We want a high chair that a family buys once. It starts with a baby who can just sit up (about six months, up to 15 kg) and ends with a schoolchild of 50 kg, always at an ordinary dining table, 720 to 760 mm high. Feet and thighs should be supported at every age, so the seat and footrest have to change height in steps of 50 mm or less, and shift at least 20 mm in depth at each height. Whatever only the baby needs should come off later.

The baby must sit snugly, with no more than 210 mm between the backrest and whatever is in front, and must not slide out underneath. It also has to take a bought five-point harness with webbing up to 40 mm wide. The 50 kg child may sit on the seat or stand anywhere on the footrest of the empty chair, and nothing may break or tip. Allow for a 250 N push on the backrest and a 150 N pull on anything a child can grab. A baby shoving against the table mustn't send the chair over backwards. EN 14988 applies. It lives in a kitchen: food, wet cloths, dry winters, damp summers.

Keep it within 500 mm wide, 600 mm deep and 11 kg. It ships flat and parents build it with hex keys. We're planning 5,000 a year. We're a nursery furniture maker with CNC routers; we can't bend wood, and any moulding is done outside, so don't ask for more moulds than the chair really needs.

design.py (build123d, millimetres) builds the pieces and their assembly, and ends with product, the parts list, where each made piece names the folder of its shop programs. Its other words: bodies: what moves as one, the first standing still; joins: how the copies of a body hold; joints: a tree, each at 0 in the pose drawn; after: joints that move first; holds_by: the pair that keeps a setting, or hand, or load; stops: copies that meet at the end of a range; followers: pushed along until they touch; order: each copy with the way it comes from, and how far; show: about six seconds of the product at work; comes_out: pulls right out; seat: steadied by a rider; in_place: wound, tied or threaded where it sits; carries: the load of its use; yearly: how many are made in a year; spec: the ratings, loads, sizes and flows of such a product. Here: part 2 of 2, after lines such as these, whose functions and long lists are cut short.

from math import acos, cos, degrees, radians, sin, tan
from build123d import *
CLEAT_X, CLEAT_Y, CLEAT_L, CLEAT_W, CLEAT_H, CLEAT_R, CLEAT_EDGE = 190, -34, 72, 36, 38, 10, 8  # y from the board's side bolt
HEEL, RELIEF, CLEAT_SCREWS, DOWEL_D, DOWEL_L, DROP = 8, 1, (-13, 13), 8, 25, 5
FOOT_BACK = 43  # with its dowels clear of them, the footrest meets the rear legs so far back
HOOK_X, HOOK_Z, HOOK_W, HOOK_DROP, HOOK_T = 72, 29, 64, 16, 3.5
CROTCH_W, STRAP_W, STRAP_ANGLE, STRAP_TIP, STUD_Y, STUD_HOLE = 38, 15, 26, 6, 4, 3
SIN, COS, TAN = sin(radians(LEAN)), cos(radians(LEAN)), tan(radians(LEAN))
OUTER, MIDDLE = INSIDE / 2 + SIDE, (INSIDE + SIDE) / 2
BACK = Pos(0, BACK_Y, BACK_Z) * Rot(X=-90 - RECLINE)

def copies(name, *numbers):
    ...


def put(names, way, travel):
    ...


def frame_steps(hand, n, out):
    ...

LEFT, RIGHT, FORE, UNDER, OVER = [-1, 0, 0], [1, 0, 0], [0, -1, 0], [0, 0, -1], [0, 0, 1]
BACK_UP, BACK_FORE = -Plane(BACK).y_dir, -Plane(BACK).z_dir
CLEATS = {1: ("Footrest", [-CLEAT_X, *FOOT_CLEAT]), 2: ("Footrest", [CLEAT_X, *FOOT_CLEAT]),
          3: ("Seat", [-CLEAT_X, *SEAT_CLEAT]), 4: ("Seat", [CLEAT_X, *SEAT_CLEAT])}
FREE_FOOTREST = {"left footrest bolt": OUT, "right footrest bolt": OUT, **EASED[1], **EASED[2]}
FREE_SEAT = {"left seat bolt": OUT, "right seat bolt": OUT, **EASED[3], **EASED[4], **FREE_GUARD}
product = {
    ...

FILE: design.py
    "stops": [{"joint": "footrest", "at": -FOOT_BACK, "between": ["Footrest-1", "Left rear leg-1"]},
              *[{"joint": f"cleat {n}", "at": 0, "between": [f"Cleat-{n}", f"{on}-1"]} for n, (on, _) in CLEATS.items()]],
    "order": [  # all bolts go in loose and are tightened last; covers are sewn inside out, turned and filled
        frame_steps("Right", 2, RIGHT), {"put": ["@Right frame"]},
        {"group": "front stretcher", "steps": [{"put": ["Front stretcher-1"]}, put(copies("Barrel nut", 1, 2), UNDER, 30)]},
        {"group": "rear stretcher", "steps": [{"put": ["Rear stretcher-1"]}, put(copies("Barrel nut", 3, 4), [0, SIN, -COS], 30)]},

        {"group": "upper back rail", "steps": [{"put": ["Upper back rail-1"]}, put(copies("Long barrel nut", 1, 2), -BACK_UP, 45)]},
        *[put([name], LEFT, 20) for name in ("@front stretcher", "@rear stretcher", "@upper back rail", "Lower back rail-1")],
        put([*copies("Frame bolt", 2, 4), "Back bolt-2"], RIGHT, 60),
        frame_steps("Left", 1, LEFT), put(["@Left frame"], LEFT, 30),
        put([*copies("Frame bolt", 1, 3), "Back bolt-1"], LEFT, 60),
        {"put": ["Back shell-1"], "path": [BACK_UP * (HOOK_DROP + 2), BACK_FORE * 60]},
        {"group": "back cushion", "steps": [
            {"put": ["Back cover-1"]}, put(["Back foam-1"], -BACK_FORE, 60), put(copies("Back lining", 1, 2), -BACK_FORE, 20)]},
        put(["@back cushion"], BACK_FORE, 60),  # its straps come sewn on, with their studs set, and are only closed here
        {"put": copies("Cushion strap", 1, 2, 3, 4), "in_place": "wound"},
        *[put(copies("Press stud", n, n + 2), -Plane(BACK * Rot(Y=s * STRAP_ANGLE)).z_dir, 6) for n, s in ((1, -1), (2, 1))],
        {"group": "seat cushion", "steps": [{"put": ["Seat cover-2"]}, put(["Seat foam-1"], OVER, 30), put(["Seat cover-1"], OVER, 30)]},
        {"group": "seat", "steps": [
            {"put": ["Seat-1"]}, put([*copies("Barrel nut", 7, 8), *copies("Insert", 5, 6, 7, 8, 9), "Seat bar-1"], UNDER, 30),
            put(copies("Pan screw", 1, 2, 3), UNDER, 70),
            put(copies("Hook tape", 1, 2), OVER, 10), put(["@seat cushion"], OVER, 20)]},
        put(["@seat"], FORE, 220),
        {"group": "guard", "steps": [{"put": ["Guard-1"]}, put(["Cap nut-1"], RIGHT, 40), put(["Cap nut-2"], LEFT, 40)]},
        put(["@guard"], FORE, 120), put(["Guard bolt-1"], LEFT, 50), put(["Guard bolt-2"], RIGHT, 50),
        put(["Anchor plate-1"], UNDER, 10), put(["Anchor bolt-1"], UNDER, 30),
        {"put": ["Crotch strap-1"], "in_place": "threaded"},  # it comes threaded and sewn round guard and plate
        {"group": "footrest", "steps": [
            {"put": ["Footrest-1"]}, put([*copies("Barrel nut", 5, 6), *copies("Insert", 1, 2, 3, 4), *copies("Footrest support", 1, 2)], UNDER, 30),
            put(copies("Support screw", 1, 2, 3, 4), UNDER, 70)]},
        put(["@footrest"], FORE, 150), put(copies("Clamp bolt", 1, 3), LEFT, 60), put(copies("Clamp bolt", 2, 4), RIGHT, 60),
        *[step for n, out in enumerate((LEFT, RIGHT) * 2, 1) for step in (  # from now on the cleats stay on their boards
            {"group": f"cleat {n}", "steps": [{"put": [f"Cleat-{n}"]}, put([f"Stop dowel-{n}"], out, 30)]},
            {"put": [f"@cleat {n}"], "path": [[0, 0, -DROP], [0, -CLEAT_L, 0] if n > 2 else [-out[0] * CLEAT_W, 0, 0]]})],
        put(copies("Cleat screw", *range(1, 9)), UNDER, 60),
    ],
    "show": [
        {"move": {**FREE_FOOTREST, **FREE_SEAT}, "seconds": 1.2}, {"move": {"footrest": 75}, "seconds": 1},
        {"move": {"guard": 70, "seat": 60}, "seconds": 1}, {"move": {"guard": 0, "seat": 0}, "seconds": 1},
        {"move": {"footrest": 0}, "seconds": 1}, {"move": dict.fromkeys([*FREE_FOOTREST, *FREE_SEAT], 0), "seconds": 1.2},
    ],
    "carries": [{"on": ["Seat-1"], "newtons": 600}, {"on": ["Footrest-1"], "newtons": 600}],
    "spec": {"size": [2 * OUTER, 508, 837], "loads": [
        {"on": "Guard-1", "newtons": 200, "way": FORE}, {"on": "Upper back rail-1", "newtons": 300, "way": [0, 1, 0]},
        {"on": "Footrest-1", "newtons": 200, "way": FORE}, {"on": "Seat-1", "newtons": 200, "way": FORE}]},
}
